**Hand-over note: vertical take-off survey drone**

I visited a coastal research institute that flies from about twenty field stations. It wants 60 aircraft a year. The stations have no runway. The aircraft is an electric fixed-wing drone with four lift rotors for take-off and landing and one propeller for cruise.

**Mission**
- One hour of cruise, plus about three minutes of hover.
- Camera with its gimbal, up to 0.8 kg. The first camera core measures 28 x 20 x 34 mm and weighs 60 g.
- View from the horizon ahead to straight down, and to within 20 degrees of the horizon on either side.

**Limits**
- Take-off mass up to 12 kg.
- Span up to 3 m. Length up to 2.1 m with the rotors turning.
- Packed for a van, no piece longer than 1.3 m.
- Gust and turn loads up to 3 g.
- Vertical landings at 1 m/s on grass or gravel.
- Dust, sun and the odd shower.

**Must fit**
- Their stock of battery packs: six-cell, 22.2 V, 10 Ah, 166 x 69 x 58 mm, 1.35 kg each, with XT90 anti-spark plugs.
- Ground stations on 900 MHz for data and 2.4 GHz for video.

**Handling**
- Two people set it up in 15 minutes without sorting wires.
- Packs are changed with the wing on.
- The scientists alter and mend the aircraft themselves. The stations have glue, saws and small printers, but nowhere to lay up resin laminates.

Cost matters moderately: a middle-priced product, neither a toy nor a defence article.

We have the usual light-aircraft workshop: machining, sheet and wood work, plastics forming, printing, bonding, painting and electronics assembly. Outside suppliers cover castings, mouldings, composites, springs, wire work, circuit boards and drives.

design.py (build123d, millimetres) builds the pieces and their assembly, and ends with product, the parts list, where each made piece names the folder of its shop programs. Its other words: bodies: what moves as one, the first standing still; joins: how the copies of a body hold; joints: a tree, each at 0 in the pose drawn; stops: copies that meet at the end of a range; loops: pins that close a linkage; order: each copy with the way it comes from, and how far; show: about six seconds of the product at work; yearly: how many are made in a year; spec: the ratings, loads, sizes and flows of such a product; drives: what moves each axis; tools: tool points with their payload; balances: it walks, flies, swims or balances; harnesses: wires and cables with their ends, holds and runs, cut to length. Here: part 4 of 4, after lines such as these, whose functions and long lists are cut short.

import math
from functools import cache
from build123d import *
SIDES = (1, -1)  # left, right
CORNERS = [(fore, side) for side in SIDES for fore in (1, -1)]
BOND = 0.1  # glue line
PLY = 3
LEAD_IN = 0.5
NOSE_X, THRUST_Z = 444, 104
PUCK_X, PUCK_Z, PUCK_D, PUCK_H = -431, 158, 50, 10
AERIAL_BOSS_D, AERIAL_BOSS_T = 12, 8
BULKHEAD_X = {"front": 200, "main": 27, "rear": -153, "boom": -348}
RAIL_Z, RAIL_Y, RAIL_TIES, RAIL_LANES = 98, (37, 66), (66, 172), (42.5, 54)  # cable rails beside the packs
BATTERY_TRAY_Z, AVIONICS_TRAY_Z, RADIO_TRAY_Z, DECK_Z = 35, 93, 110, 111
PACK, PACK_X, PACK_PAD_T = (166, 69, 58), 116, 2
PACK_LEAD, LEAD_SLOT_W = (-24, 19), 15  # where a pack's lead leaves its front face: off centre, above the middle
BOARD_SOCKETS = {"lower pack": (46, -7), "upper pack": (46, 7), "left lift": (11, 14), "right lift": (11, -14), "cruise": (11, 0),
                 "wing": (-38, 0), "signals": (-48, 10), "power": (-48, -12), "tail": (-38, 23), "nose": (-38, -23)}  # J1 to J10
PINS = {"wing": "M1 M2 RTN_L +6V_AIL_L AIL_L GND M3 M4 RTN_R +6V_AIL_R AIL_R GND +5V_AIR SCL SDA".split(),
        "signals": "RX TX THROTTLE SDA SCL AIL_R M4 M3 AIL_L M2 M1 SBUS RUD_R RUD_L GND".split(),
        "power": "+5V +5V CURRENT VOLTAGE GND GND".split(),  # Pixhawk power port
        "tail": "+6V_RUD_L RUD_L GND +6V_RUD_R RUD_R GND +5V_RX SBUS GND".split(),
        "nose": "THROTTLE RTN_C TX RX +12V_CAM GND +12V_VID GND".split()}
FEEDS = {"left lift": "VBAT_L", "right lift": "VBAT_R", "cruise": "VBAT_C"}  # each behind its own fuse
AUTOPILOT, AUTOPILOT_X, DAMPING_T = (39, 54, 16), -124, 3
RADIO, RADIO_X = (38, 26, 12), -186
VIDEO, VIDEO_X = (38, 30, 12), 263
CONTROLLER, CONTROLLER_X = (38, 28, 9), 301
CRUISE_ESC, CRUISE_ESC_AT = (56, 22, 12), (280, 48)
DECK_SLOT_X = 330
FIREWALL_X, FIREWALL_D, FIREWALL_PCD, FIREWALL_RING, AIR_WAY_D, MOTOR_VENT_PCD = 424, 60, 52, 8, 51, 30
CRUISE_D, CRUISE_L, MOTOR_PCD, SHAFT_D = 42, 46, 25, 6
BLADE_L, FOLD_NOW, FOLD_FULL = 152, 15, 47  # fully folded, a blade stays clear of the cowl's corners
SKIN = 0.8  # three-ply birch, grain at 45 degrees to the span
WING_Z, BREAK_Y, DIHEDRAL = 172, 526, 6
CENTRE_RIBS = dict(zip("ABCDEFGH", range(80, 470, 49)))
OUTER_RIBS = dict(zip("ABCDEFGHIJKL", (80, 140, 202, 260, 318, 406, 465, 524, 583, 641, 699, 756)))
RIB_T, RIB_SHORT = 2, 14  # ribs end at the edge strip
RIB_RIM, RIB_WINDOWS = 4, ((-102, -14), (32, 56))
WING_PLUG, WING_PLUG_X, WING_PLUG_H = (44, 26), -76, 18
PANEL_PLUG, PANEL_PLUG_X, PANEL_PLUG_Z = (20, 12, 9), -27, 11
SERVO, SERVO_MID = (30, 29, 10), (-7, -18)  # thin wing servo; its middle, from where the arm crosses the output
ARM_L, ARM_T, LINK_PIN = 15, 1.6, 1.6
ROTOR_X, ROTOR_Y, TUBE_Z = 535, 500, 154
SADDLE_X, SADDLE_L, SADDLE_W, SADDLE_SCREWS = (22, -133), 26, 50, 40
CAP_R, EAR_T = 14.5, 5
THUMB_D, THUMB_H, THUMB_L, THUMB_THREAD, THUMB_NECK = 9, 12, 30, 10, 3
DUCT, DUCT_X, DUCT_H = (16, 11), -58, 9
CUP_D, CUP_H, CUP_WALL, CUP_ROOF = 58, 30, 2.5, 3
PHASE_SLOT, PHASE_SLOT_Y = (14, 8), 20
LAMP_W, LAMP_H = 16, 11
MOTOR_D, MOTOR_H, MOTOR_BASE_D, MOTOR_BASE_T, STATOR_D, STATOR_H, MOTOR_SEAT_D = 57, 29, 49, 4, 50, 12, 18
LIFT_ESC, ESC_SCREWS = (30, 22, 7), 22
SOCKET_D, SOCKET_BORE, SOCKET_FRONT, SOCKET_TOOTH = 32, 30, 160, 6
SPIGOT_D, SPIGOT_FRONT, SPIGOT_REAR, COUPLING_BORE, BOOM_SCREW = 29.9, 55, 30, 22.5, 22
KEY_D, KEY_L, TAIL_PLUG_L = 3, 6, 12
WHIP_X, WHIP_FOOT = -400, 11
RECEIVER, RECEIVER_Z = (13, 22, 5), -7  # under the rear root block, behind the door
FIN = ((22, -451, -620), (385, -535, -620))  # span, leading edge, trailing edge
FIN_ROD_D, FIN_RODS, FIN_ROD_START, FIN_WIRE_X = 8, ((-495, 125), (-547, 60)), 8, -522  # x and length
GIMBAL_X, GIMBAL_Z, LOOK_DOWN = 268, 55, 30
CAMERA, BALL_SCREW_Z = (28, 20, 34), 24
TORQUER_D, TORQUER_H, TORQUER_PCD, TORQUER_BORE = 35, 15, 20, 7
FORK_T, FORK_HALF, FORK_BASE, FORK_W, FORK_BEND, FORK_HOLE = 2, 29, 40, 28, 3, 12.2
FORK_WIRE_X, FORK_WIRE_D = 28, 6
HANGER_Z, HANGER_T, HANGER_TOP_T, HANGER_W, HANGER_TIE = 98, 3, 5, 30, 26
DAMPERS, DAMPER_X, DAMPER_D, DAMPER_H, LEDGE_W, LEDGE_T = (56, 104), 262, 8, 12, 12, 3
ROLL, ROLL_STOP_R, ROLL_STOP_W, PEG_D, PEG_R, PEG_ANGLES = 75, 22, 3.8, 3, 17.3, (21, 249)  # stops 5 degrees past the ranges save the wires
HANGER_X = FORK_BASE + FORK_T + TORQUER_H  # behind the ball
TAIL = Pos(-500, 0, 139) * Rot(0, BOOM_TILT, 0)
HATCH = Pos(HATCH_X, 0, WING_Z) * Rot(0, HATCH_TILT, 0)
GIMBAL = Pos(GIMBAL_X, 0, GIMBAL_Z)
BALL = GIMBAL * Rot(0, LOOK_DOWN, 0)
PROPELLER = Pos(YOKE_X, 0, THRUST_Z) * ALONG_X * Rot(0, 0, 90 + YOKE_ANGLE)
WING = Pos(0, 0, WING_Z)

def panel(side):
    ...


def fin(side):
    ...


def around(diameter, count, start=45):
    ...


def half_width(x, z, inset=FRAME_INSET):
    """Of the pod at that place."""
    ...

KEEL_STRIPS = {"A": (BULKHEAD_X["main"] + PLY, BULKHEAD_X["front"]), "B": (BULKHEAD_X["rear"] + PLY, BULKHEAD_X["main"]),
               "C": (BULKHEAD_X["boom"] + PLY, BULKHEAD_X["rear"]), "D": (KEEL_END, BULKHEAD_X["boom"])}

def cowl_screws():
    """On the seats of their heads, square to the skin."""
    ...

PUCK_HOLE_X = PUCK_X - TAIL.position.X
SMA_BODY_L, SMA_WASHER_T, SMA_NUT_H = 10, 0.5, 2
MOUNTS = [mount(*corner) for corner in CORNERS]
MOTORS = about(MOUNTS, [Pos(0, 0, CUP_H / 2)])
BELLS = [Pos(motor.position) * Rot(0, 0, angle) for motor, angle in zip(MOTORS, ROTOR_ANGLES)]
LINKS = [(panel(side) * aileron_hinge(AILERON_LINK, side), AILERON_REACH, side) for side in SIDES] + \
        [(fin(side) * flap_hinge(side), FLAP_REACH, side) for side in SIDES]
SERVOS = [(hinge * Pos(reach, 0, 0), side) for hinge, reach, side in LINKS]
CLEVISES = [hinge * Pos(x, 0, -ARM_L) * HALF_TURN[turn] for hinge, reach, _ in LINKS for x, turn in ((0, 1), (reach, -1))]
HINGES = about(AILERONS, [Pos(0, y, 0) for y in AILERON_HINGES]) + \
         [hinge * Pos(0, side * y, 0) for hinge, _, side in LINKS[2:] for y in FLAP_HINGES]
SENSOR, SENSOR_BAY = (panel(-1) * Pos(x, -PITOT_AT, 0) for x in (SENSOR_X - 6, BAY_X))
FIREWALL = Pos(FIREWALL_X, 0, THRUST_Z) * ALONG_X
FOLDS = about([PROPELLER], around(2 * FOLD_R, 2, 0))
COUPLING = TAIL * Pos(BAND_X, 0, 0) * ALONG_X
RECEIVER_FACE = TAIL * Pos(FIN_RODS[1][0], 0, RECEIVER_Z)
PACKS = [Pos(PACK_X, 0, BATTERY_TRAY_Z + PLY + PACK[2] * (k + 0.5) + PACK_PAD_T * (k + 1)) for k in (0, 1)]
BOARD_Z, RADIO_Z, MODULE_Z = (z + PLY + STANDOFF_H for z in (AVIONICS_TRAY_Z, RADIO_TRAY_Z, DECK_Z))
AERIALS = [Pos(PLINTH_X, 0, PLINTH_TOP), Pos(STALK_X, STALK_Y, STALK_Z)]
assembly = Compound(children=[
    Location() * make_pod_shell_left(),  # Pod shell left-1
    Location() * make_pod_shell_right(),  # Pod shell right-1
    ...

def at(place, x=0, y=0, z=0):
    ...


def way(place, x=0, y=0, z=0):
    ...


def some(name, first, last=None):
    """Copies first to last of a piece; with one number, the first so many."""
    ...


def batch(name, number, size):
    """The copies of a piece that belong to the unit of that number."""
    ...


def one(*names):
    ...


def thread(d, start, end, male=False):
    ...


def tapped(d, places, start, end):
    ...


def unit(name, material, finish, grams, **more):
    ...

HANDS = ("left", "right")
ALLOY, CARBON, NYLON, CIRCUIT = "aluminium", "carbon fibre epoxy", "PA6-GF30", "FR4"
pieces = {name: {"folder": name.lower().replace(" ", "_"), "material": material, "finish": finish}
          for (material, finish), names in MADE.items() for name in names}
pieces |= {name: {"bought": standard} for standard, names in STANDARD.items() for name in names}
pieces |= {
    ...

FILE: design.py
    "Pitot tube": unit("pitot-static probe 3 x 76", "stainless steel 304", "stainless steel", 3),
}
for name, kind, grams in (("Wing", "4 power contacts 90 A and 15 signal contacts", 20), ("Lift", "2 power contacts 90 A and 4 signal contacts", 6),
                          ("Panel", "6 contacts 3 A", 2), ("Tail", "9 contacts 3 A, round, keyed", 6)):
    pieces |= {f"{name} {half}": unit(f"blind-mate {half} with floating contacts, {kind}", NYLON, "black plastic", grams) for half in ("plug", "socket")}
pieces["Thumb screw"]["threads"] = [thread(4, [0, 0, -THUMB_L], [0, 0, THUMB_THREAD - THUMB_L], True)]
pieces["Saddle cap"]["threads"] = tapped(4, around(SADDLE_SCREWS, 2, 90), 0, EAR_T)

# Bodies, joints and drives
ROTORS = ["Rotor clockwise-1", "Rotor anticlockwise-1", "Rotor anticlockwise-2", "Rotor clockwise-2"]
LAMPS = some("Red lamp", 3) + one("Green lamp")
LIFTS = ["front left rotor", "rear left rotor", "front right rotor", "rear right rotor"]
SURFACES = [f"{hand} {kind}" for kind in ("aileron", "ruddervator") for hand in HANDS]
FLAPS = some("Aileron", 2) + one("Ruddervator left", "Ruddervator right")
RODS = some("Aileron rod", 2) + some("Ruddervator rod", 2)
bodies, joints, loops, stops, drives = {"airframe": []}, [], [], [], []


def hinge(name, on, members, place, axis, **more):
    bodies[name] = members
    joints.append({"name": name, "type": "hinge", "on": on, "moves": name, "at": at(place), "axis": way(place, *axis), **more})


X, Y, Z = (1, 0, 0), (0, 1, 0), (0, 0, 1)
for k, name in enumerate(LIFTS, 1):
    hinge(name, "airframe", [f"Lift motor bell-{k}", f"Lift motor flux ring-{k}", ROTORS[k - 1], f"Hub plate-{k}", *batch("Hub screw", k, 2)], BELLS[k - 1], Z)
    drives.append({"joint": name, "by": [f"Lift motor base-{k}", f"Lift motor bell-{k}"], "rated": 0.7, "peak": 1, "speed": 37000})
hinge("propeller", "airframe", one("Cruise shaft", "Yoke", "Set screw", "Spinner", "Spinner screw") + some("Blade pin", 2) + some("Blade nut", 2), PROPELLER, Z)
# Before a landing the cruise controller turns the yoke level by the motor's encoder, and holds it there
drives.append({"joint": "propeller", "by": one("Cruise motor", "Cruise shaft"), "rated": 0.5, "peak": 0.8, "speed": 48000})
for k, place in enumerate(FOLDS, 1):
    ends = [-FOLD_NOW, FOLD_FULL - FOLD_NOW]
    hinge(f"blade {k}", "propeller", [f"Folding blade-{k}"], place, Y, range=ends, holds_by="load")
    stops += [{"joint": f"blade {k}", "at": end, "between": [f"Folding blade-{k}", "Yoke-1"]} for end in ends]
for k, (name, (place, reach, _), throw) in enumerate(zip(SURFACES, LINKS, (20, 20, 25, 25)), 1):
    hinge(f"{name} servo", "airframe", [f"Servo arm-{k}"], place * Pos(reach, 0, 0), Y, range=[-throw, throw])
    hinge(f"{name} link", f"{name} servo", [RODS[k - 1], *batch("Clevis", k, 2), *batch("Clevis nut", k, 2)], place * Pos(reach, 0, -ARM_L), Y)
    hinge(name, "airframe", [FLAPS[k - 1], f"Horn-{k}", *batch("Hinge fork half", k, 3)], place, Y)
    loops.append({"between": [f"{name} link", name], "at": at(place, z=-ARM_L), "axis": way(place, y=1)})
    drives.append({"joint": f"{name} servo", "by": [f"Servo-{k}", f"Servo arm-{k}"], "rated": 0.2, "peak": 0.6, "speed": 400})
hinge("gimbal roll", "airframe", one("Gimbal fork", "Gimbal rotor", "Idler pin", "Bearing inner", "Edge bush") + ["Gimbal stator-2"]
      + some("Gimbal screw", 5, 12) + some("Idler screw", 2) + some("Stop screw", 2) + some("Grommet", 2),
      GIMBAL * Pos(-FORK_BASE - FORK_T, 0, 0), X, range=[-ROLL, ROLL])
hinge("gimbal pitch", "gimbal roll", one("Ball left", "Ball right", "Camera", "Window", "Bearing outer") + ["Gimbal rotor-2"]
      + some("Gimbal screw", 13, 16) + some("Ball screw", 2), GIMBAL, Y, range=[-LOOK_DOWN, 90 - LOOK_DOWN])
drives += [{"joint": f"gimbal {axis}", "by": [f"Gimbal stator-{k}", f"Gimbal rotor-{k}"], "rated": 0.05, "peak": 0.08, "speed": 120}
           for k, axis in enumerate(("roll", "pitch"), 1)]

# Joins. Screws in metal have threadlocker, those undone in the field a reusable locking coat, and neither is listed
joins = []
TAPE = "glue"  # double-sided tape, which lets go when the unit is changed
HEAT_SET = "press"  # knurled inserts, melted into their holes


def join(how, host, guests):
    joins.extend([guest, host, how] for guest in guests)


KEELS = one(*[f"Keel strip {k}" for k in KEEL_STRIPS])
NOSE_RAILS = one("Nose rail left", "Nose rail right")
POD_FRAMES = one("Front bulkhead", "Main bulkhead", "Rear bulkhead", "Boom bulkhead", "Notch wall", "Nose deck", "Wing seat", "Hatch frame",
                 "Nose frame", "Boom socket", "Aerial plinth", "Satellite puck", "Belly pad") + KEELS
join("glue", "Pod shell left-1", POD_FRAMES + one("Pod shell right", "Nose rail left"))
join("glue", "Pod shell right-1", POD_FRAMES + one("Nose rail right"))
join("glue", "Main bulkhead-1", one("Battery tray", "Avionics tray", "Wing seat") + some("Cable rail", 2) + KEELS[:2])
join("glue", "Rear bulkhead-1", one("Radio tray", "Avionics tray", "Wing seat") + KEELS[1:3])
join("glue", "Boom bulkhead-1", KEELS[2:])
join("glue", "Front bulkhead-1", one("Battery tray", "Hatch frame") + some("Cable rail", 2) + KEELS[:1] + NOSE_RAILS)
join("glue", "Nose deck-1", one("Nose frame") + NOSE_RAILS)
join("glue", "Battery tray-1", some("Longeron", 2))
join("glue", "Belly pad-1", one("Drain tube"))
join("glue", "Boom socket-1", one("Boom bulkhead", "Tail socket") + ["Key pin-3"])
join("glue", "Wing seat-1", some("Wing dowel", 2))
join("glue", "Socket bridge-1", one("Wing socket"))
join(TAPE, "Hatch frame-1", one("Hatch gasket"))
join(TAPE, "Hatch-1", one("Hatch strip"))
join(TAPE, "Wing seat-1", some("Seat strip", 2))
join(TAPE, "Damping pad-1", one("Avionics tray", "Autopilot"))
join(TAPE, "Nose deck-1", one("Cruise controller"))
join(TAPE, "Main bulkhead-1", one("End pad"))
join(TAPE, "Tail cone-1", one("Receiver"))
join(TAPE, "Sensor cover-1", one("Airspeed sensor"))
join(HEAT_SET, "Wing seat-1", some("Wing insert", 4) + some("Insert", 2))
join(HEAT_SET, "Hatch frame-1", some("Insert", 3, 5))
join(HEAT_SET, "Nose frame-1", some("Insert", 6, 9))
join(HEAT_SET, "Centre block-1", some("Insert", 12, 13))
join("snap", "Gimbal fork-1", some("Grommet", 2))
join("glue", "Gimbal fork-1", one("Edge bush"))
join("glue", "Ball right-1", one("Bearing outer"))
join("press", "Idler pin-1", one("Bearing inner"))
join("glue", "Ball left-1", one("Window"))
join("glue", "Boom coupling-1", one("Tail boom", "Tail plug") + some("Key pin", 2))
join("glue", "Tail cone-1", one("Tail boom", "Upper whip", "Lower whip") + some("Tail spar", 2) + some("Tail rod", 2))
join("glue", "Centre block-1", one("Centre spar", "Rear spar"))
join("glue", "Sensor frame-1", one("Outer bottom skin right", "Pitot tube"))
for k, hand in enumerate(HANDS, 1):
    inboard = [f"Root rib-{k}", *[f"Centre rib {rib}-{k}" for rib in CENTRE_RIBS], f"Boom block {hand}-1"]
    outboard = [f"End rib {hand}-1", *[f"Outer rib {rib}-{k}" for rib in OUTER_RIBS]]
    for host in one("Centre spar", "Rear spar") + [f"Centre nose strip-{k}"]:
        join("glue", host, inboard)
    for host in one(f"Centre top skin {hand}", f"Centre bottom skin {hand}"):
        join("glue", host, inboard + ["Centre block-1", f"Centre nose strip-{k}", f"Centre edge strip-{k}"])
    for host in one(f"Outer top skin {hand}", f"Outer bottom skin {hand}"):
        join("glue", host, outboard + [f"Aileron spar-{k}", f"Tip cap {hand}-1", f"Outer nose strip {hand}-1", f"Outer edge strip-{k}", f"Tip edge strip-{k}"])
    join("glue", f"Outer nose strip {hand}-1", outboard)
    join("glue", f"Outer bottom skin {hand}-1", [f"Servo frame-{k}"])
    join("glue", f"Outer spar-{k}", outboard[:-1] + [f"Joiner-{k}"])
    join("glue", f"Root rib-{k}", batch("Wing sleeve", k, 2))
    join("glue", f"Boom block {hand}-1", [f"Lift socket-{k}", f"Panel socket-{k}"])
    join("glue", f"End rib {hand}-1", [f"Panel plug-{k}"])
    join("glue", f"Aileron spar-{k}", batch("Hinge pin half", k, 3))
    join("glue", f"Tail panel {hand}-1", [f"Tail spar-{k}", f"Tail rod-{k}", *batch("Hinge pin half", k + 2, 3)])
    join("glue", f"Lift tube-{k}", [f"Lift plug-{k}", *batch("Saddle", k, 2), *batch("Saddle cap", k, 2)])
    join(TAPE, f"Servo frame-{k}", [f"Servo-{k}"])
    join(TAPE, f"Tail panel {hand}-1", [f"Servo-{k + 2}"])
    join(HEAT_SET, f"Boom block {hand}-1", batch("Saddle insert", k, 4))
    join(HEAT_SET, f"End rib {hand}-1", [f"Insert-{9 + k}"])
    join(TAPE, f"Battery-{k}", [f"Pull ribbon-{k}", *batch("Pack pad", k, 2)])
    join("tie", f"Strap-{k}", one("Battery tray") + some("Battery", 2))  # drawn through its buckle and shut by hook and loop
for k, flap in enumerate(FLAPS, 1):
    join("glue", flap, [f"Horn-{k}", *batch("Hinge fork half", k, 3)])
    join("glue", f"Motor mount-{k}", [LAMPS[k - 1], f"Lead seal-{k}"])
    join("glue", f"Saddle-{k}", [f"Saddle cap-{k}", f"Saddle pin-{k}"])
    join("clamp", f"Motor mount-{k}", [f"Clamp collar-{k}"])  # the collar draws the slit sleeve shut on the lift tube


# Order of assembly
def put(members, start=None, travel=40, **more):
    step = {"put": [members] if isinstance(members, str) else members, **more}
    return step | {"from": list(start), "travel": travel} if start else step


def group(name, *steps):
    return {"group": name, "steps": list(steps)}


BELOW, BEHIND, RIGHT = (0, 0, -1), (-1, 0, 0), (0, -1, 0)


def surface_steps(k):
    place = LINKS[k - 1][0]
    return [*[put([f"Hinge pin half-{n}", f"Hinge fork half-{n}"], way(place, x=-1), 70) for n in range(3 * k - 2, 3 * k + 1)],
            put(FLAPS[k - 1], way(place, x=-1), 70), put(f"Horn-{k}", way(place, z=-1))]


def servo_steps(k):
    place = LINKS[k - 1][0]
    under, aft = way(place, z=-1), way(place, x=-1)
    return [put([f"Servo-{k}", f"Servo arm-{k}"], under), put(f"Servo cover-{k}", under), put(batch("Cover screw", k, 4), under),
            group(f"link {k}", put(RODS[k - 1]),
                  *[put(f"{name}-{n}", start) for name in ("Clevis nut", "Clevis") for n, start in ((2 * k - 1, aft), (2 * k, way(place, x=1)))]),
            put(f"@link {k}", under)]


def outer_panel_steps(k, hand, side):
    place = panel(side)
    out, under, over = way(place, y=side), way(place, z=-1), way(place, z=1)
    ribs = [f"Outer rib {rib}-{k}" for rib in OUTER_RIBS]
    return group(
        f"{hand} panel", put(f"Outer spar-{k}"), put(f"Joiner-{k}", way(place, y=-side), 170), put(f"End rib {hand}-1", out, 740),
        put(f"Insert-{9 + k}", Z), put(f"Panel plug-{k}", (0, -side, 0)), *[put(rib, out, 640) for rib in ribs[:-1]],
        put(f"Outer nose strip {hand}-1", X), put(f"Outer bottom skin {hand}-1", under), put(ribs[-1], over),
        put([f"{name}-{k}" for name in ("Aileron spar", "Outer edge strip", "Tip edge strip", "Servo frame")] + one("Sensor frame") * (side < 0), over),
        put(f"Tip cap {hand}-1", over), put(f"Outer top skin {hand}-1", over), *surface_steps(k), *servo_steps(k),
        *[put("Pitot tube-1", X, 60), group("sensor", put("Sensor cover-1"), put("Airspeed sensor-1", over)),
          put("@sensor", path=[[-7, 0, 0], way(place, z=-40)]), put(some("Sensor screw", 2), under)] * (side < 0))


def lift_tube_steps(k, hand):
    steps = [put(f"Lift tube-{k}"), put(batch("Saddle", k, 2), Z), put(batch("Saddle pin", k, 2), Z),
             put(batch("Saddle cap", k, 2), BELOW), put(batch("Thumb screw", k, 4), BELOW)]
    covers = []
    for n in (2 * k - 1, 2 * k):
        out = way(MOUNTS[n - 1], x=1)
        steps += [group(f"lift drive {n}", put(f"Motor mount-{n}"), put(f"Lead seal-{n}", Z),
                        put([f"Lift motor {part}-{n}" for part in ("base", "windings", "bell", "flux ring")], Z),
                        put(batch("Motor screw", n, 4), BELOW), put(LAMPS[n - 1], BELOW), put(f"Clamp collar-{n}", way(MOUNTS[n - 1], x=-1))),
                  put(f"@lift drive {n}", out, 70), put([f"Pin screw-{n}", *batch("Collar screw", n, 2)], Z)]
        covers += [group(f"cover {n}", put(f"Mount cover-{n}"), put(f"Lift controller-{n}", Z), put(batch("Controller screw", n, 2), BELOW)),
                   put(f"@cover {n}", BELOW), put(batch("Mount screw", n, 4), BELOW)]
    return group(f"{hand} lift tube", *steps, put(f"Lift plug-{k}", Z), *covers)


def aerial_steps(k):
    return [put(f"Aerial socket-{k}", BELOW, 20), put(f"Aerial washer-{k}", Z), put(f"Aerial nut-{k}", Z)]


order = [
    group("cruise drive", put("Nose frame-1"), *[put(f"Insert-{k}", way(place, z=1)) for k, place in enumerate(cowl_screws(), 6)],
          put(some("Firewall nut", 4), BEHIND, 60),
          group("motor", put(one("Cruise motor", "Cruise shaft")), put("Firewall-1", X, 60), put(some("Firewall screw", 4), X)),
          put("@motor", X, 70), put(some("Firewall bolt", 4), X)),
    group("gimbal", put("Gimbal fork-1"), put(one("Grommet", "Edge bush"), Y), put("Grommet-2", RIGHT), put(some("Stop screw", 2), BEHIND),
          put(one("Gimbal stator", "Gimbal rotor"), BEHIND), put(some("Gimbal screw", 5, 8), X),
          group("ball", put("Ball left-1"), put(["Gimbal stator-2", "Gimbal rotor-2"], Y), put(some("Gimbal screw", 13, 16), RIGHT),
                put(one("Camera", "Window"), RIGHT), put("Ball right-1", RIGHT), put(some("Ball screw", 2), RIGHT),
                # The pin stands on the anvil by its flange, and a sleeve presses the bearing to the shoulder by its inner ring
                group("idler", put("Idler pin-1"), put(one("Bearing inner", "Bearing outer"), Y)), put("@idler", RIGHT)),
          put("@ball", path=[[0, -LEAD_IN, 0], [70, 0, 0]]), put(some("Gimbal screw", 9, 12), Y), put(some("Idler screw", 2), RIGHT),
          put("Gimbal hanger-1", BEHIND, 100), put(some("Gimbal screw", 4), BEHIND), put(some("Damper", 4), BELOW), put(some("Hanger screw", 4), Z)),
    group("deck", put("Nose deck-1"), put(some("Standoff", 7, 10), Z), put(some("Standoff nut", 7, 10), BELOW),
          put(one("Video transmitter", "Gimbal controller", "Cruise controller"), Z), put(some("Board screw", 7, 10), Z)),
    group("wing seat", put("Wing seat-1"), put(some("Wing insert", 4), BELOW), put(some("Insert", 2) + some("Wing dowel", 2), Z)),
    group("hatch frame", put("Hatch frame-1"), put(some("Insert", 3, 5), way(HATCH, z=1)), *aerial_steps(2)),
    group("boom socket", put("Tail socket-1"), put("Boom socket-1", way(TAIL, x=1), 80), put("Key pin-3", way(TAIL, z=1)), put("Boom bulkhead-1", way(TAIL, x=1))),
    # Tabs, pegs and keel strips lock the frame together from firewall to boom socket before a shell goes on
    group("frame", put("Main bulkhead-1"), put(one("Battery tray", "Keel strip A", "End pad") + some("Cable rail", 2), X), put(some("Longeron", 2), BELOW),
          put("Front bulkhead-1", X), put(one("Avionics tray", "Keel strip B"), BEHIND), put("Rear bulkhead-1", BEHIND),
          put(one("Radio tray", "Keel strip C"), BEHIND), put("@boom socket", BEHIND), put("Keel strip D-1", BELOW),
          put(some("Standoff", 6), Z), put(some("Standoff nut", 6), BELOW, 15), put(some("Strap", 2), in_place="threaded"),
          put(NOSE_RAILS, X), put("@deck", Z), put("@cruise drive", X), put("@wing seat", Z), put("@hatch frame", Z)),
    group("tail", put("Tail cone-1"), put("Upper whip-1", way(TAIL, z=1)), put("Lower whip-1", way(TAIL, z=-1)),
          *[step for k, (hand, side) in enumerate(zip(HANDS, SIDES), 1) for step in (
              put([f"Tail spar-{k}", f"Tail rod-{k}"], way(fin(side), y=side)),
              group(f"{hand} tail panel", put(f"Tail panel {hand}-1"), *surface_steps(k + 2)),
              put(f"@{hand} tail panel", way(fin(side), y=side), 130))],
          *[put(name, way(TAIL, x=1)) for name in one("Tail boom", "Boom coupling", "Tail plug")], put(some("Key pin", 2), way(TAIL, z=1)),
          *servo_steps(3), *servo_steps(4),
          put("Receiver-1", path=[way(TAIL, z=-15), way(TAIL, y=-40)]),
          put("Tail door-1", RIGHT), put(some("Door screw", 2), RIGHT), put("Tail skid-1", way(TAIL, z=-1)), put(some("Skid screw", 2), way(TAIL, z=-1))),
    group("centre wing", put("Centre block-1"), put(some("Insert", 12, 13), BELOW), put(one("Centre spar", "Rear spar"), Y, 560),
          *[step for k, (hand, side) in enumerate(zip(HANDS, SIDES), 1) for step in (
              *[put(rib, (0, side, 0), 520) for rib in (f"Root rib-{k}", *[f"Centre rib {rib}-{k}" for rib in CENTRE_RIBS], f"Boom block {hand}-1")],
              put(f"Panel socket-{k}", (0, side, 0)), put([f"Lift socket-{k}", *batch("Saddle insert", k, 4), *batch("Wing sleeve", k, 2)], BELOW),
              put(f"Centre nose strip-{k}", X))],
          put("Wing plug-1", BELOW), put(some("Plug screw", 2), BELOW),
          *[step for k, hand in enumerate(HANDS, 1) for step in (
              put(f"Centre bottom skin {hand}-1", BELOW), put(f"Centre edge strip-{k}", Z), put(f"Centre top skin {hand}-1", Z))]),
    *[outer_panel_steps(k, hand, side) for k, (hand, side) in enumerate(zip(HANDS, SIDES), 1)],
    *[lift_tube_steps(k, hand) for k, hand in enumerate(HANDS, 1)],
    put("Pod shell left-1"), *[put(name, RIGHT, 100) for name in ("@frame", "Notch wall-1", "Pod shell right-1")],
    group("plinth", put("Aerial plinth-1"), *aerial_steps(1)), put("@plinth", Z), put("Satellite puck-1", Z),
    put("@tail", way(TAIL, x=-1), 70), put("Boom screw-1", Y), put("Boom screw-2", RIGHT),
    put("@gimbal", path=[[0, 0, 0.5], [13, 0, 0], [0, 0, -28], [-4, 0, 0], [0, 0, -85]]), put(some("Ledge screw", 4), path=[[0, 0, -15], [8, 0, 0], [0, 0, -60]]),
    put("Data radio-1", Z, 70), *[put(name, path=[[0, 0, 12], [60, 0, 0], [0, 0, 80]]) for name in one("Damping pad", "Autopilot")],
    put("Power board-1", Z, 90), put(some("Board screw", 6), Z, 80),
    group("wing socket", put("Socket bridge-1"), put("Wing socket-1", Z)), put("@wing socket", Z), put(some("Bridge screw", 2), Z),
    put("Belly pad-1", BELOW), put("Drain tube-1", BELOW),
    put("Nose cowl-1", X, 100), *[put(f"Cowl screw-{k}", way(place, z=1)) for k, place in enumerate(cowl_screws(), 1)],
    *[step for k in (1, 2) for step in (
        group(f"pack {k}", put(f"Battery-{k}"), put(f"Pull ribbon-{k}", in_place="wound"), put(batch("Pack pad", k, 2), BELOW)), put(f"@pack {k}", Z, 160))],
    put("Hatch gasket-1", Z), put(some("Seat strip", 2), Z),
    group("hatch", put("Hatch-1"), put("Hatch strip-1", BEHIND)), put("@hatch", Z), put(some("Hatch screw", 3), way(HATCH, z=1)), put(one("Rod aerial", "Knuckle aerial"), Z),
    put("@centre wing", Z), put(some("Wing washer", 4), Z), put(some("Wing bolt", 4), Z), *[put(f"@{hand} lift tube", BELOW) for hand in HANDS],
    *[put(f"@{hand} panel", (0, side, 0), 170) for hand, side in zip(HANDS, SIDES)], put(some("Panel screw", 2), Z),
    group("propeller", put("Yoke-1"), *[step for k, place in enumerate(FOLDS, 1) for step in (
        put(f"Folding blade-{k}", way(place, x=1)), put(f"Blade pin-{k}", way(place, y=1)), put(f"Blade nut-{k}", way(place, y=-1)))]),
    put("@propeller", X), put("Set screw-1", way(PROPELLER, y=1)), put("Spinner-1", X), put("Spinner screw-1", X),
    put(ROTORS, Z), put(some("Hub plate", 4), Z), put(some("Hub screw", 8), Z),
]


# ---------------------------------------------------------------- Wiring
# 22.2 V   two packs in parallel, about 60 A in hover, 188 A with all five motors at their peak; pulling their anti-spark plugs isolates everything
#          lift motors: one speed controller under each; an 80 A fuse a side > J3, J4 > lift feed > wing power > tube lead > lift phases
#          cruise motor: cruise controller; 40 A fuse > J5 > cruise feed > cruise phases; 12 A in cruise, 24 A in the climb, 36 A for seconds
# 12 V 3 A from the power board: gimbal controller and video transmitter, each on a fuse; J10 > nose loom
#          gimbal motors, their encoders and the camera: gimbal controller > roll, pitch and camera leads
# 6 V 3 A  one converter a side, one fuse a servo; J6 > wing signals > centre loom > panel loom, and J9 > tail feed > tail servo leads
#          airspeed sensor (J6) and receiver (J9): a current-limited 5 V regulator each, fed from these
# 5 V 3 A  from the power board: the autopilot alone (J8), and through its limited ports radio and satellite puck
#          position lamps: the lamp output of their speed controller
# The speed controllers' signal returns (RTN) reach ground through 47 ohms, so that no motor current takes them.
# The autopilot's outputs (J7) are gated by the safety switch on the puck.
harnesses = []
CRAFT = Location()
THIN, FINE, SIGNAL_WIRE, SERVO_WIRE = "AWG28 PTFE", "AWG32 PTFE", "AWG26 PTFE", "AWG24 PTFE"
LIFT_AMPS, CLIMB_AMPS, SERVO_AMPS = 22, 24, 1.4  # a lift drive at its rated torque; the cruise drive; a servo at its peak


def end(copy, by, point, out, row=Y, place=CRAFT, **more):
    return {"on": copy, "by": by, "at": at(place, *point), "out": way(place, *out), "row": way(place, *row), **more}


def on_board(name, **more):
    return {"board": "Power board-1", "ref": f"J{list(BOARD_SOCKETS).index(name) + 1}", **more}


def hold(point, along=X, place=CRAFT, **how):
    return {"at": at(place, *point), "along": way(place, *along), **how}


def wires(nets, size, start="a", finish="b", first=1, amps=0.1, first_there=1, in_view=False):
    """One wire for each net, pin by pin; a servo's supply and return are thicker, and wires in view are all black."""
    rows = []
    for k, net in enumerate(nets):
        colour = "black" if net.startswith(("GND", "RTN")) or "PHASE" in net else "red" if net.startswith(("+", "VBAT", "PACK")) else "white"
        servo = net.startswith("+6V") or net == "GND" and k > 1 and nets[k - 2].startswith("+6V")
        load = SERVO_AMPS if servo else 0.01 if colour == "white" or net.startswith("RTN") else amps
        rows.append([net, f"{start}.{first + k}", f"{finish}.{first_there + k}", f"{SERVO_WIRE if servo else size} {'black' if in_view else colour}", load])
    return rows


def harness(name, after, ends, runs, leads, **holds):
    harnesses.append({"name": name, "after": after, "ends": ends, "holds": holds, "runs": runs,
                      "cables" if isinstance(leads[0], dict) else "wires": leads})


def phases(motor):
    return [f"{motor}_PHASE_{k}" for k in "UVW"]


def twisted(*via):
    return {"via": list(via), "cover": "twisted"}


def on_rail(side, lane, thickness):
    return {name: hold((x + 5 * lane - 2.5, side * RAIL_LANES[lane], RAIL_Z + PLY + thickness / 2), tie=f"Cable rail-{1 + (side < 0)}")
            for name, x in zip(("aft", "fore"), RAIL_TIES)}


def on_ribs(kind, spans, ribs, x, z, place, side):
    return {rib: hold((x, side * (spans[rib] + RIB_T / 2), z), (0, side, 0), place, by="glue", on=f"{kind} rib {rib}-{1 + (side < 0)}") for rib in ribs}


def servo_plug(k):
    place, side = SERVOS[k - 1]
    return end(f"Servo-{k}", "JST PH 3", (SERVO_MID[0], side * (SERVO_MID[1] - SERVO[1] / 2), 0), (0, -side, 0), X, place, keyed="each lead ends in its own bay")


BUS = {name: ["GND", net] for name, net in FEEDS.items()}
REAR_X = BULKHEAD_X["rear"] + PLY / 2
PILOT_TOP, RADIO_TOP = Pos(AUTOPILOT_X, 0, AVIONICS_TRAY_Z + PLY + DAMPING_T + AUTOPILOT[2]), Pos(RADIO_X, 0, RADIO_Z + RADIO[2])
VIDEO_TOP, CONTROLLER_TOP = Pos(VIDEO_X, 0, MODULE_Z + VIDEO[2]), Pos(CONTROLLER_X, 0, MODULE_Z + CONTROLLER[2])
CRUISE_MID = Pos(*CRUISE_ESC_AT, DECK_Z + PLY + CRUISE_ESC[2] / 2)

# In the pod
PACK_PLUGS = {"lower pack": (-1, [234, -8, 116], [82, [212, -46, 112], [226, -46, 116]], [[213, -24, 102], [214, 0, 116], [222, 30, 116]]),
              "upper pack": (1, [236, 12, 140], [95, [212, 48, 122], [224, 50, 136]], [[210, -30, 140], [216, -50, 132], [236, -36, 138]])}
for k, (name, (side, mouth, onward, pigtail)) in enumerate(PACK_PLUGS.items(), 1):  # both plugs lie loose under the hatch, where a hand parts them
    lead, tail = f"{name.capitalize()} lead", f"{name.capitalize()} tail"
    harness(lead, "Power board-1",
            {"a": on_board(name), "b": {"by": "XT90", "at": mouth, "out": [0, side, 0], "row": Z, "mates": f"{tail}.b", "after": "@pack 2"}},
            [["a", 100, [6, side * 20, 124], [28, side * 42, 119], "aft", 108, "fore", *onward, "b"]],
            wires(["PACK", "GND"], "AWG10 silicone", amps=2 * LIFT_AMPS), **on_rail(side, 0, 10.8))
    harness(tail, f"@pack {k}",
            {"a": end(f"Battery-{k}", "lead", (PACK[0] / 2, *PACK_LEAD), X, Y, PACKS[k - 1], pitch=5.4),
             "b": {"by": "XT90", "at": mouth, "out": [0, -side, 0], "row": Z, "mates": f"{lead}.b", "after": "@pack 2"}},
            [["a", 160, *pigtail, "b"]], wires(["PACK", "GND"], "AWG10 silicone", amps=2 * LIFT_AMPS))
harness("Cruise feed", "Power board-1",
        {"a": on_board("cruise"), "b": end("Cruise controller-1", "lead", (-CRUISE_ESC[0] / 2, 3, 0), BEHIND, Y, CRUISE_MID, pitch=5)},
        [["a", 145, [-22, 12, 148], [0, 46, 136], [30, 53, 118], "aft", 108, "fore", 82, [226, 53, 116], "b"]],
        wires(BUS["cruise"], "AWG12 silicone", amps=CLIMB_AMPS), **on_rail(1, 1, 9.4))
harness("Cruise phases", "@cruise drive",
        {"a": end("Cruise controller-1", "MR60", (CRUISE_ESC[0] / 2, 0, 0), X, Y, CRUISE_MID),
         "b": end("Cruise motor-1", "lead", (FIREWALL_X - CRUISE_L, 9.5, THRUST_Z + 14), BEHIND, pitch=4)},
        [["a", 74, "b"]], wires(phases("CRUISE"), "AWG14 silicone", amps=CLIMB_AMPS))
harness("Cruise encoder", "@cruise drive",
        {"a": end("Cruise controller-1", "JST GH 3", (22, -4, CRUISE_ESC[2] / 2), Z, Y, CRUISE_MID),
         "b": end("Cruise motor-1", "lead", (FIREWALL_X - CRUISE_L - 2.5, -3, THRUST_Z + 8.5), Z, pitch=1)},
        [twisted("a", 115, [330, 36, 140], [366, 4, 134], "b")], wires(["+5V_ENCODER", "YOKE_ANGLE", "GND"], THIN, amps=0.02))
for hand, side in zip(HANDS, SIDES):
    harness(f"Lift feed {hand}", "Power board-1",
            {"a": on_board(f"{hand} lift"),
             "b": end("Wing socket-1", "solder", (WING_PLUG_X + 10, side * WING_PLUG[1] / 2, -14.5), (0, side, 0), X, WING, pitch=6)},
            [["a", 110, [-36, side * 36, 130], [-60, side * 42, 148], "b"]], wires(BUS[f"{hand} lift"][::-1], "AWG10 silicone", amps=2 * LIFT_AMPS))
harness("Wing signals", "Board screw-1",
        {"a": on_board("wing", keyed="by label"), "b": end("Wing socket-1", "JST PHD 2x8", (WING_PLUG_X, 0, -18.2), BELOW, RIGHT, WING, keyed="by label")},
        [["a", 100, [-62, -8, 118], [-48, 0, 129], [-62, 8, 141], "b"]], wires(PINS["wing"], SIGNAL_WIRE))
for name in ("signals", "power"):
    y = BOARD_SOCKETS[name][1]
    harness(f"Autopilot {name}", "Board screw-1",
            {"a": on_board(name), "b": end("Autopilot-1", f"JST GH {len(PINS[name])}", (12, y, 0), Z, Y, PILOT_TOP)},
            [["a", 50, at(PILOT_TOP, 24, y, 15), "b"]], wires(PINS[name], THIN, amps=0.45))
harness("Radio lead", "Board screw-1",
        {"a": end("Autopilot-1", "JST GH 4", (-8, -18, 0), Z, Y, PILOT_TOP), "b": end("Data radio-1", "JST GH 4", (12, -7, 0), Z, Y, RADIO_TOP)},
        [twisted("a", 70, [REAR_X, -13, 146], "b")], wires(["+5V", "RADIO_TX", "RADIO_RX", "GND"], THIN, amps=0.4))
harness("Puck lead", "Satellite puck-1",
        {"a": end("Autopilot-1", "JST GH 8", (-8, 4, 0), Z, Y, PILOT_TOP, after="Board screw-1"),
         "b": end("Satellite puck-1", "lead", (PUCK_X, 0, PUCK_Z), BELOW, pitch=0.8)},
        [twisted("a", 30, [-140, 4, 130], "rear", 300, [-186, 8, 142], at(TAIL, SOCKET_FRONT, -3, 3), at(TAIL, PUCK_HOLE_X + 14, 0, 4), "b")],
        wires(["+5V", "NAV_TX", "NAV_RX", "NAV_SCL", "NAV_SDA", "SAFETY", "BUZZER", "GND"], THIN),
        rear=hold((REAR_X, 4, 126), by="glue", on="Rear bulkhead-1", after="Board screw-1"))
harness("Tail feed", "Tail socket-1",  # soldered on the bench, and drawn through the boom socket
        {"a": on_board("tail", after="Board screw-1"), "b": end("Tail socket-1", "solder", (0, 0, SPIGOT_FRONT + TAIL_PLUG_L), Z, Y, COUPLING, pitch=2)},
        [{"via": ["a", 95, [-90, 30, 128], "rear", 112, "side", 360, at(TAIL, SOCKET_FRONT, 5, -5), "b"], "cover": "braid"}],
        wires(PINS["tail"], SIGNAL_WIRE),
        rear=hold((REAR_X, 30, 126.5), by="glue", on="Rear bulkhead-1", after="@frame"),
        side=hold((-260, 31.5, 128), (1, 0.12, 0), by="tape", on="Pod shell left-1", after="@frame"))
COAX = [{"kind": "coax RG178", "d": 1.8, "from": "a", "to": "b"}]
SMA_TAILS = [end(f"Aerial socket-{k}", "lead", (0, 0, -AERIAL_BOSS_T - SMA_BODY_L), BELOW, Y, place) for k, place in enumerate(AERIALS, 1)]
harness("Radio coax", "Board screw-1", {"a": end("Data radio-1", "U.FL", (-10, -4, 0), Z, Y, RADIO_TOP, exit=list(BEHIND)), "b": SMA_TAILS[0]},
        [["a", 150, [-260, -8, 138], "b"]], COAX)
harness("Video coax", "Pod shell right-1", {"a": end("Video transmitter-1", "U.FL", (-6, -14, 0), Z, X, VIDEO_TOP, exit=list(RIGHT)), "b": SMA_TAILS[1]},
        [["a", 60, [256, -44, 136], "wall", 60, [206, -50, 138], "b"]], COAX,
        wall=hold((236, 1.2 - half_width(236, 140), 140), BEHIND, by="tape", on="Pod shell right-1"))
harness("Nose loom", "Power board-1",
        {"a": on_board("nose"), "throttle": end("Cruise controller-1", "JST GH 2", (2.5, -CRUISE_ESC[1] / 2, 1), RIGHT, X, CRUISE_MID),
         "gimbal": end("Gimbal controller-1", "JST GH 6", (-7, -9, 0), Z, Y, CONTROLLER_TOP),
         "video": end("Video transmitter-1", "JST GH 4", (8, -8, 0), Z, Y, VIDEO_TOP)},
        [{"via": ["a", 80, [-66, -38, 122], "side", 102, [30, -52, 114], "aft", 108, "fore", 89, [234, -50, 118], "deck", 33, "fork"], "cover": "braid"},
         twisted("fork", 64, [282.5, 0, 120], "throttle"), twisted("fork", 50, [285, -13, 143], "gimbal"), twisted("fork", 52, [280, -13, 145], "video")],
        wires(PINS["nose"][:2], SIGNAL_WIRE, finish="throttle") + wires(PINS["nose"][2:6], SIGNAL_WIRE, "a", "gimbal", 3, 0.8)
        + wires(PINS["nose"][6:], SIGNAL_WIRE, "a", "video", 7, 0.35) + wires(["VIDEO", "GND"], SIGNAL_WIRE, "gimbal", "video", 5, 0.01, 3),
        side=hold((-30, -50, 98.5), by="tape", on="Avionics tray-1"), **on_rail(-1, 1, 4.2),
        deck=hold((257, -44, 116.5), by="tape", on="Nose deck-1"), fork=hold((282.5, -28, 122), Y))

# Gimbal: the ball's wires twist in the roll motor's bore, the camera's in the idler pin too
ENCODED = {axis: phases(axis) + ["+3V3", f"{axis}_ANGLE", "GND"] for axis in ("ROLL", "PITCH")}
for lane, (name, nets, far, side, last) in enumerate((
        ("Roll", ENCODED["ROLL"], end("Gimbal stator-1", "lead", (2.5 - HANGER_X, -TORQUER_D / 2, 0), RIGHT, Z, GIMBAL, pitch=0.7), 0,
         [40, at(GIMBAL, -60, -20, 10)]),
        ("Camera", ["+5V", "GND", "VIDEO", "CAM_SCL", "CAM_SDA", "CAM_CONTROL"], end("Camera-1", "lead", (0, -CAMERA[1] / 2, 0), RIGHT, Z, BALL, pitch=0.7), -1,
         [55, at(GIMBAL, -6, -39, 0), at(GIMBAL, 0, -30, 0)]),
        ("Pitch", ENCODED["PITCH"], end("Gimbal stator-2", "lead", (-4, FORK_HALF, 0), Y, Z, GIMBAL, pitch=0.7), 1, [22, at(GIMBAL, -9, 35, 0)])), -1):
    holds = {"top": hold((DAMPER_X + 6 * lane, 2.4 * lane, HANGER_Z + HANGER_TOP_T + 1.1), BEHIND, tie="Gimbal hanger-1"),
             "hanger": hold((-HANGER_X - HANGER_T - 1.1, 2.4 * lane, HANGER_TIE + 3.5 * lane), BELOW, GIMBAL, tie="Gimbal hanger-1")}
    via = ["a", 125 - 5 * lane if lane else 145, [322, 10 * lane, 140], [DECK_SLOT_X, 5 * lane, DECK_Z + PLY], [310, 3 * lane, 105], "top", 83 + 2 * lane, [209, 2.4 * lane, 104], "hanger"]
    if side:
        holds["arm"] = hold((-18, side * (FORK_HALF + FORK_T + 1.1), 0), X, GIMBAL, tie="Gimbal fork-1")
        via += [95 + lane, at(GIMBAL, -64, side, 7), at(GIMBAL, -FORK_BASE, 1.5 * side, 0), at(GIMBAL, -36, side * 14, 0), at(GIMBAL, -FORK_WIRE_X, side * 30, 0), "arm"]
    harness(f"{name} lead", "Gimbal screw-1",
            {"a": end("Gimbal controller-1", "JST SH 6", (9, 11 * lane, 0) if lane else (-7, 10, 0), Z, Y, CONTROLLER_TOP,
                      fitted_in_place=True, after="@gimbal", keyed="by label"), "b": far},
            [[*via, *last, "b"]], wires(nets, FINE, amps=0.3, in_view=True), **holds)

# Wing
for k, (hand, side) in enumerate(zip(HANDS, SIDES), 1):
    out, back, outer = (0, side, 0), (0, -side, 0), panel(side)
    nets, sensing = PINS["wing"][:6] if side > 0 else PINS["wing"][6:], side < 0
    lift_y = side * (ROTOR_Y - DUCT[1] / 2 - 2)
    harness(f"Wing power {hand}", "Wing plug-1",
            {"a": end("Wing plug-1", "solder", (WING_PLUG_X - 6, side * WING_PLUG[1] / 2, 10), out, X, WING, pitch=6),
             "b": end(f"Lift socket-{k}", "solder", (DUCT_X - 4, lift_y, 9), back, X, WING, pitch=6)},
            [["a", 125, "B", 99, "D", 148, "G", 132, "b"]], wires(BUS[f"{hand} lift"], "AWG10 silicone", amps=2 * LIFT_AMPS),
            **on_ribs("Centre", CENTRE_RIBS, "BDG", RIB_WINDOWS[0][0] + 5.5, 12, WING, side))
    harness(f"Centre loom {hand}", "Wing plug-1",
            {"a": end("Wing plug-1", "solder", (WING_PLUG_X + 12, side * WING_PLUG[1] / 2, 10), out, X, WING, pitch=1.5),
             "lift": end(f"Lift socket-{k}", "solder", (DUCT_X + 7, lift_y, 9), back, X, WING, pitch=1.5),
             "panel": end(f"Panel socket-{k}", "solder", (PANEL_PLUG_X, side * (BREAK_Y - PANEL_PLUG[1]), PANEL_PLUG_Z), back, X, WING, pitch=2)},
            [twisted("a", 135, "B", 99, "D", 99, "F", 120, "fork"), twisted("fork", 60, "lift"), twisted("fork", 80, "panel")],
            wires(nets[:3], SIGNAL_WIRE, finish="lift") + wires(nets[3:], SIGNAL_WIRE, "a", "panel", 4),
            **on_ribs("Centre", CENTRE_RIBS, "BDF", RIB_WINDOWS[0][1] - 1.9, 14, WING, side), fork=hold((-36, side * 440, 12), out, WING))
    harness(f"Panel loom {hand}", f"Servo frame-{k}",
            {"a": end(f"Panel plug-{k}", "solder", (PANEL_PLUG_X, side * (BREAK_Y + PANEL_PLUG[1]), PANEL_PLUG_Z), out, X, WING, pitch=2), "b": servo_plug(k)}
            | ({"air": end("Airspeed sensor-1", "JST GH 4", (-5, 0, 12), Z, X, SENSOR)} if sensing else {}),
            [twisted("a", 75, "A", 123, "C", 117, "E", 105, at(outer, -40, side * 328, 14), at(outer, -72, side * 332, 8), "b")]
            + [twisted("E", 135, at(outer, -12, -329, 19), at(outer, 0, -336, 21.3), at(outer, 44, -340, 12), at(outer, 28, -366, 18), "air")] * sensing,
            wires(nets[3:6], SIGNAL_WIRE) + (wires(nets[6:], SIGNAL_WIRE, "a", "air", 4) + wires(["GND"], SIGNAL_WIRE, "a", "air", 3, first_there=4)) * sensing,
            **on_ribs("Outer", OUTER_RIBS, "ACE", RIB_WINDOWS[0][1] - 1.7, 12, outer, side))

# Lift tubes: the plug's leads are fed in through its slot; all leads are long enough to solder with the cover held off
for k, ((fore, side), place) in enumerate(zip(CORNERS, MOUNTS), 1):
    tube, top = (k + 1) // 2, LIFT_ESC[2] - CUP_H / 2
    foot = DUCT_X + fore * DUCT[0] / 4, side * ROTOR_Y, WING_Z + SKIN + BOND - DUCT_H
    tails = {str(pin): [foot[0], foot[1] + fore * y, foot[2]] for pin, y in enumerate((-4.3, -1.9, 1.9, 4.3), 1)}
    harness(f"Tube lead {k}", f"Lift plug-{tube}",
            {"a": end(f"Lift plug-{tube}", "lead", foot, BELOW, (0, fore, 0), pins=tails),
             "b": end(f"Lift controller-{k}", "solder", (-LIFT_ESC[0] / 2, 0, top), (-0.8, 0, 0.6), Y, place, pitch=3.8)},
            [{"via": ["a", ROTOR_X - fore * DUCT_X + 2, [DUCT_X + fore * 30, side * ROTOR_Y, TUBE_Z - 4], at(place, -60), "b"], "cover": "braid"}],
            wires([f"M{k}"], SIGNAL_WIRE) + wires(BUS[f"{HANDS[tube - 1]} lift"], "AWG14 silicone", first=2, amps=LIFT_AMPS, first_there=2)
            + wires([f"RTN_{'LR'[tube - 1]}"], SIGNAL_WIRE, first=4, first_there=4))
    harness(f"Lift phases {k}", LAMPS[k - 1],
            {"a": end(f"Lift controller-{k}", "solder", (0, -LIFT_ESC[1] / 2, top - 3), RIGHT, X, place, pitch=3.2),
             "b": end(f"Lift motor windings-{k}", "lead", (0, PHASE_SLOT_Y, CUP_H / 2 + MOTOR_BASE_T + 0.4), BELOW, X, place, pitch=3.2)},
            [["a", 86, at(place, 0, -22, -3), at(place, 0, -12, 5), at(place, 0, 12, -3), "b"]], wires(phases(f"M{k}"), "AWG16 silicone", amps=21.5))
    harness(f"Lamp lead {k}", LAMPS[k - 1],
            {"a": end(f"Lift controller-{k}", "solder", (11, 8, top), Z, Y, place, pitch=2),
             "b": end(LAMPS[k - 1], "lead", (CUP_D / 2 - 5, 0, LAMP_H - CUP_H / 2 - 2), BEHIND, Y, place, pitch=2)},
            [["a", 58, at(place, 16, 6, 8), at(place, 14, -9, 5), "b"]], wires([f"+5V_LAMP{k}", "GND"], THIN, amps=0.06))

# Tail: three leads come forward out of the coupling, and are soldered to the plug before it is pushed in and pinned
for k, (name, side) in enumerate((("Left tail servo", 1), ("Right tail servo", -1), ("Receiver", 0))):
    far = servo_plug(k + 3) if side else end("Receiver-1", "JST GH 3", (RECEIVER[0] / 2, 0, -RECEIVER[2] / 2), X, Y, RECEIVER_FACE)
    via = [580, at(TAIL, WHIP_X, side * 9, -3), at(TAIL, FIN_RODS[0][0], side * 3, -10), at(fin(side), FIN_WIRE_X + 3, side * 3, -2),
           at(fin(side), FIN_WIRE_X, side * FIN[0][0])] if side else [495, at(TAIL, WHIP_X, 7, 6), at(TAIL, FIN_RODS[0][0], 0, -16)]
    harness(f"{name} lead", "Boom coupling-1", {"a": end("Tail plug-1", "solder", (0, 6 * side, SPIGOT_FRONT - TAIL_PLUG_L), BELOW, Y, COUPLING, pitch=2), "b": far},
            [twisted("a", *via, "b")], wires(PINS["tail"][3 * k:3 * k + 3], SIGNAL_WIRE))
for name, k in zip(("Upper whip", "Lower whip"), SIDES):
    harness(f"{name} coax", "Lower whip-1",
            {"a": end(f"{name}-1", "lead", (WHIP_X, 0, k * WHIP_FOOT), (0, 0, -k), Y, TAIL),
             "b": end("Receiver-1", "U.FL", (0, 7 * k, -RECEIVER[2]), BELOW, Y, RECEIVER_FACE, exit=way(TAIL, x=1), keyed="by label")},
            [["a", 176, at(TAIL, WHIP_X - 20, 4 * k, 2 * k), at(TAIL, FIN_RODS[0][0] - 10, 9 * k, -26), "b"]], [{"kind": "coax 1.13", "d": 1.13, "from": "a", "to": "b"}])


def turning(turns):
    return {name: hand * 360 * turns for name, hand in zip(LIFTS, (-1, 1, 1, -1))}


def steering(*angles):
    return {f"{name} servo": angle for name, angle in zip(SURFACES, angles)}


show = [{"move": steering(20, -20, 25, 25), "seconds": 0.6},
        {"move": steering(-20, 20, -25, -25) | turning(1), "seconds": 0.9},
        {"move": steering(0, 0, 0, 0) | turning(5) | {"gimbal pitch": 55, "gimbal roll": -65}, "seconds": 1.5, "steady": True},
        {"move": turning(9) | {"propeller": 1080, "blade 1": -FOLD_NOW, "blade 2": -FOLD_NOW, "gimbal roll": 65}, "seconds": 1.5, "steady": True},
        {"move": steering(12, -12, 15, -15) | turning(10) | {"propeller": 2880, "gimbal roll": 0, "gimbal pitch": 15}, "seconds": 1.5, "steady": True}]

product = {
    "name": "VTOL fixed-wing quadplane drone",
    "yearly": 60,
    "pieces": pieces, "bodies": bodies, "joins": joins, "joints": joints, "loops": loops, "stops": stops, "drives": drives,
    "tools": [{"on": "Gimbal hanger-1", "at": at(GIMBAL), "payload_kg": 0.8}],
    "balances": True,
    "harnesses": harnesses,
    "order": order,
    "show": show,
    "spec": {"grams": 10000, "volts": 22.2, "watts": 270, "run_hours": 1,
             "loads": [{"on": f"Motor mount-{k}", "newtons": 43, "way": list(Z), "at": at(motor)} for k, motor in enumerate(MOTORS, 1)]  # full thrust
             + [{"on": "Firewall-1", "newtons": 35, "way": list(X), "at": at(FIREWALL)}]},
}
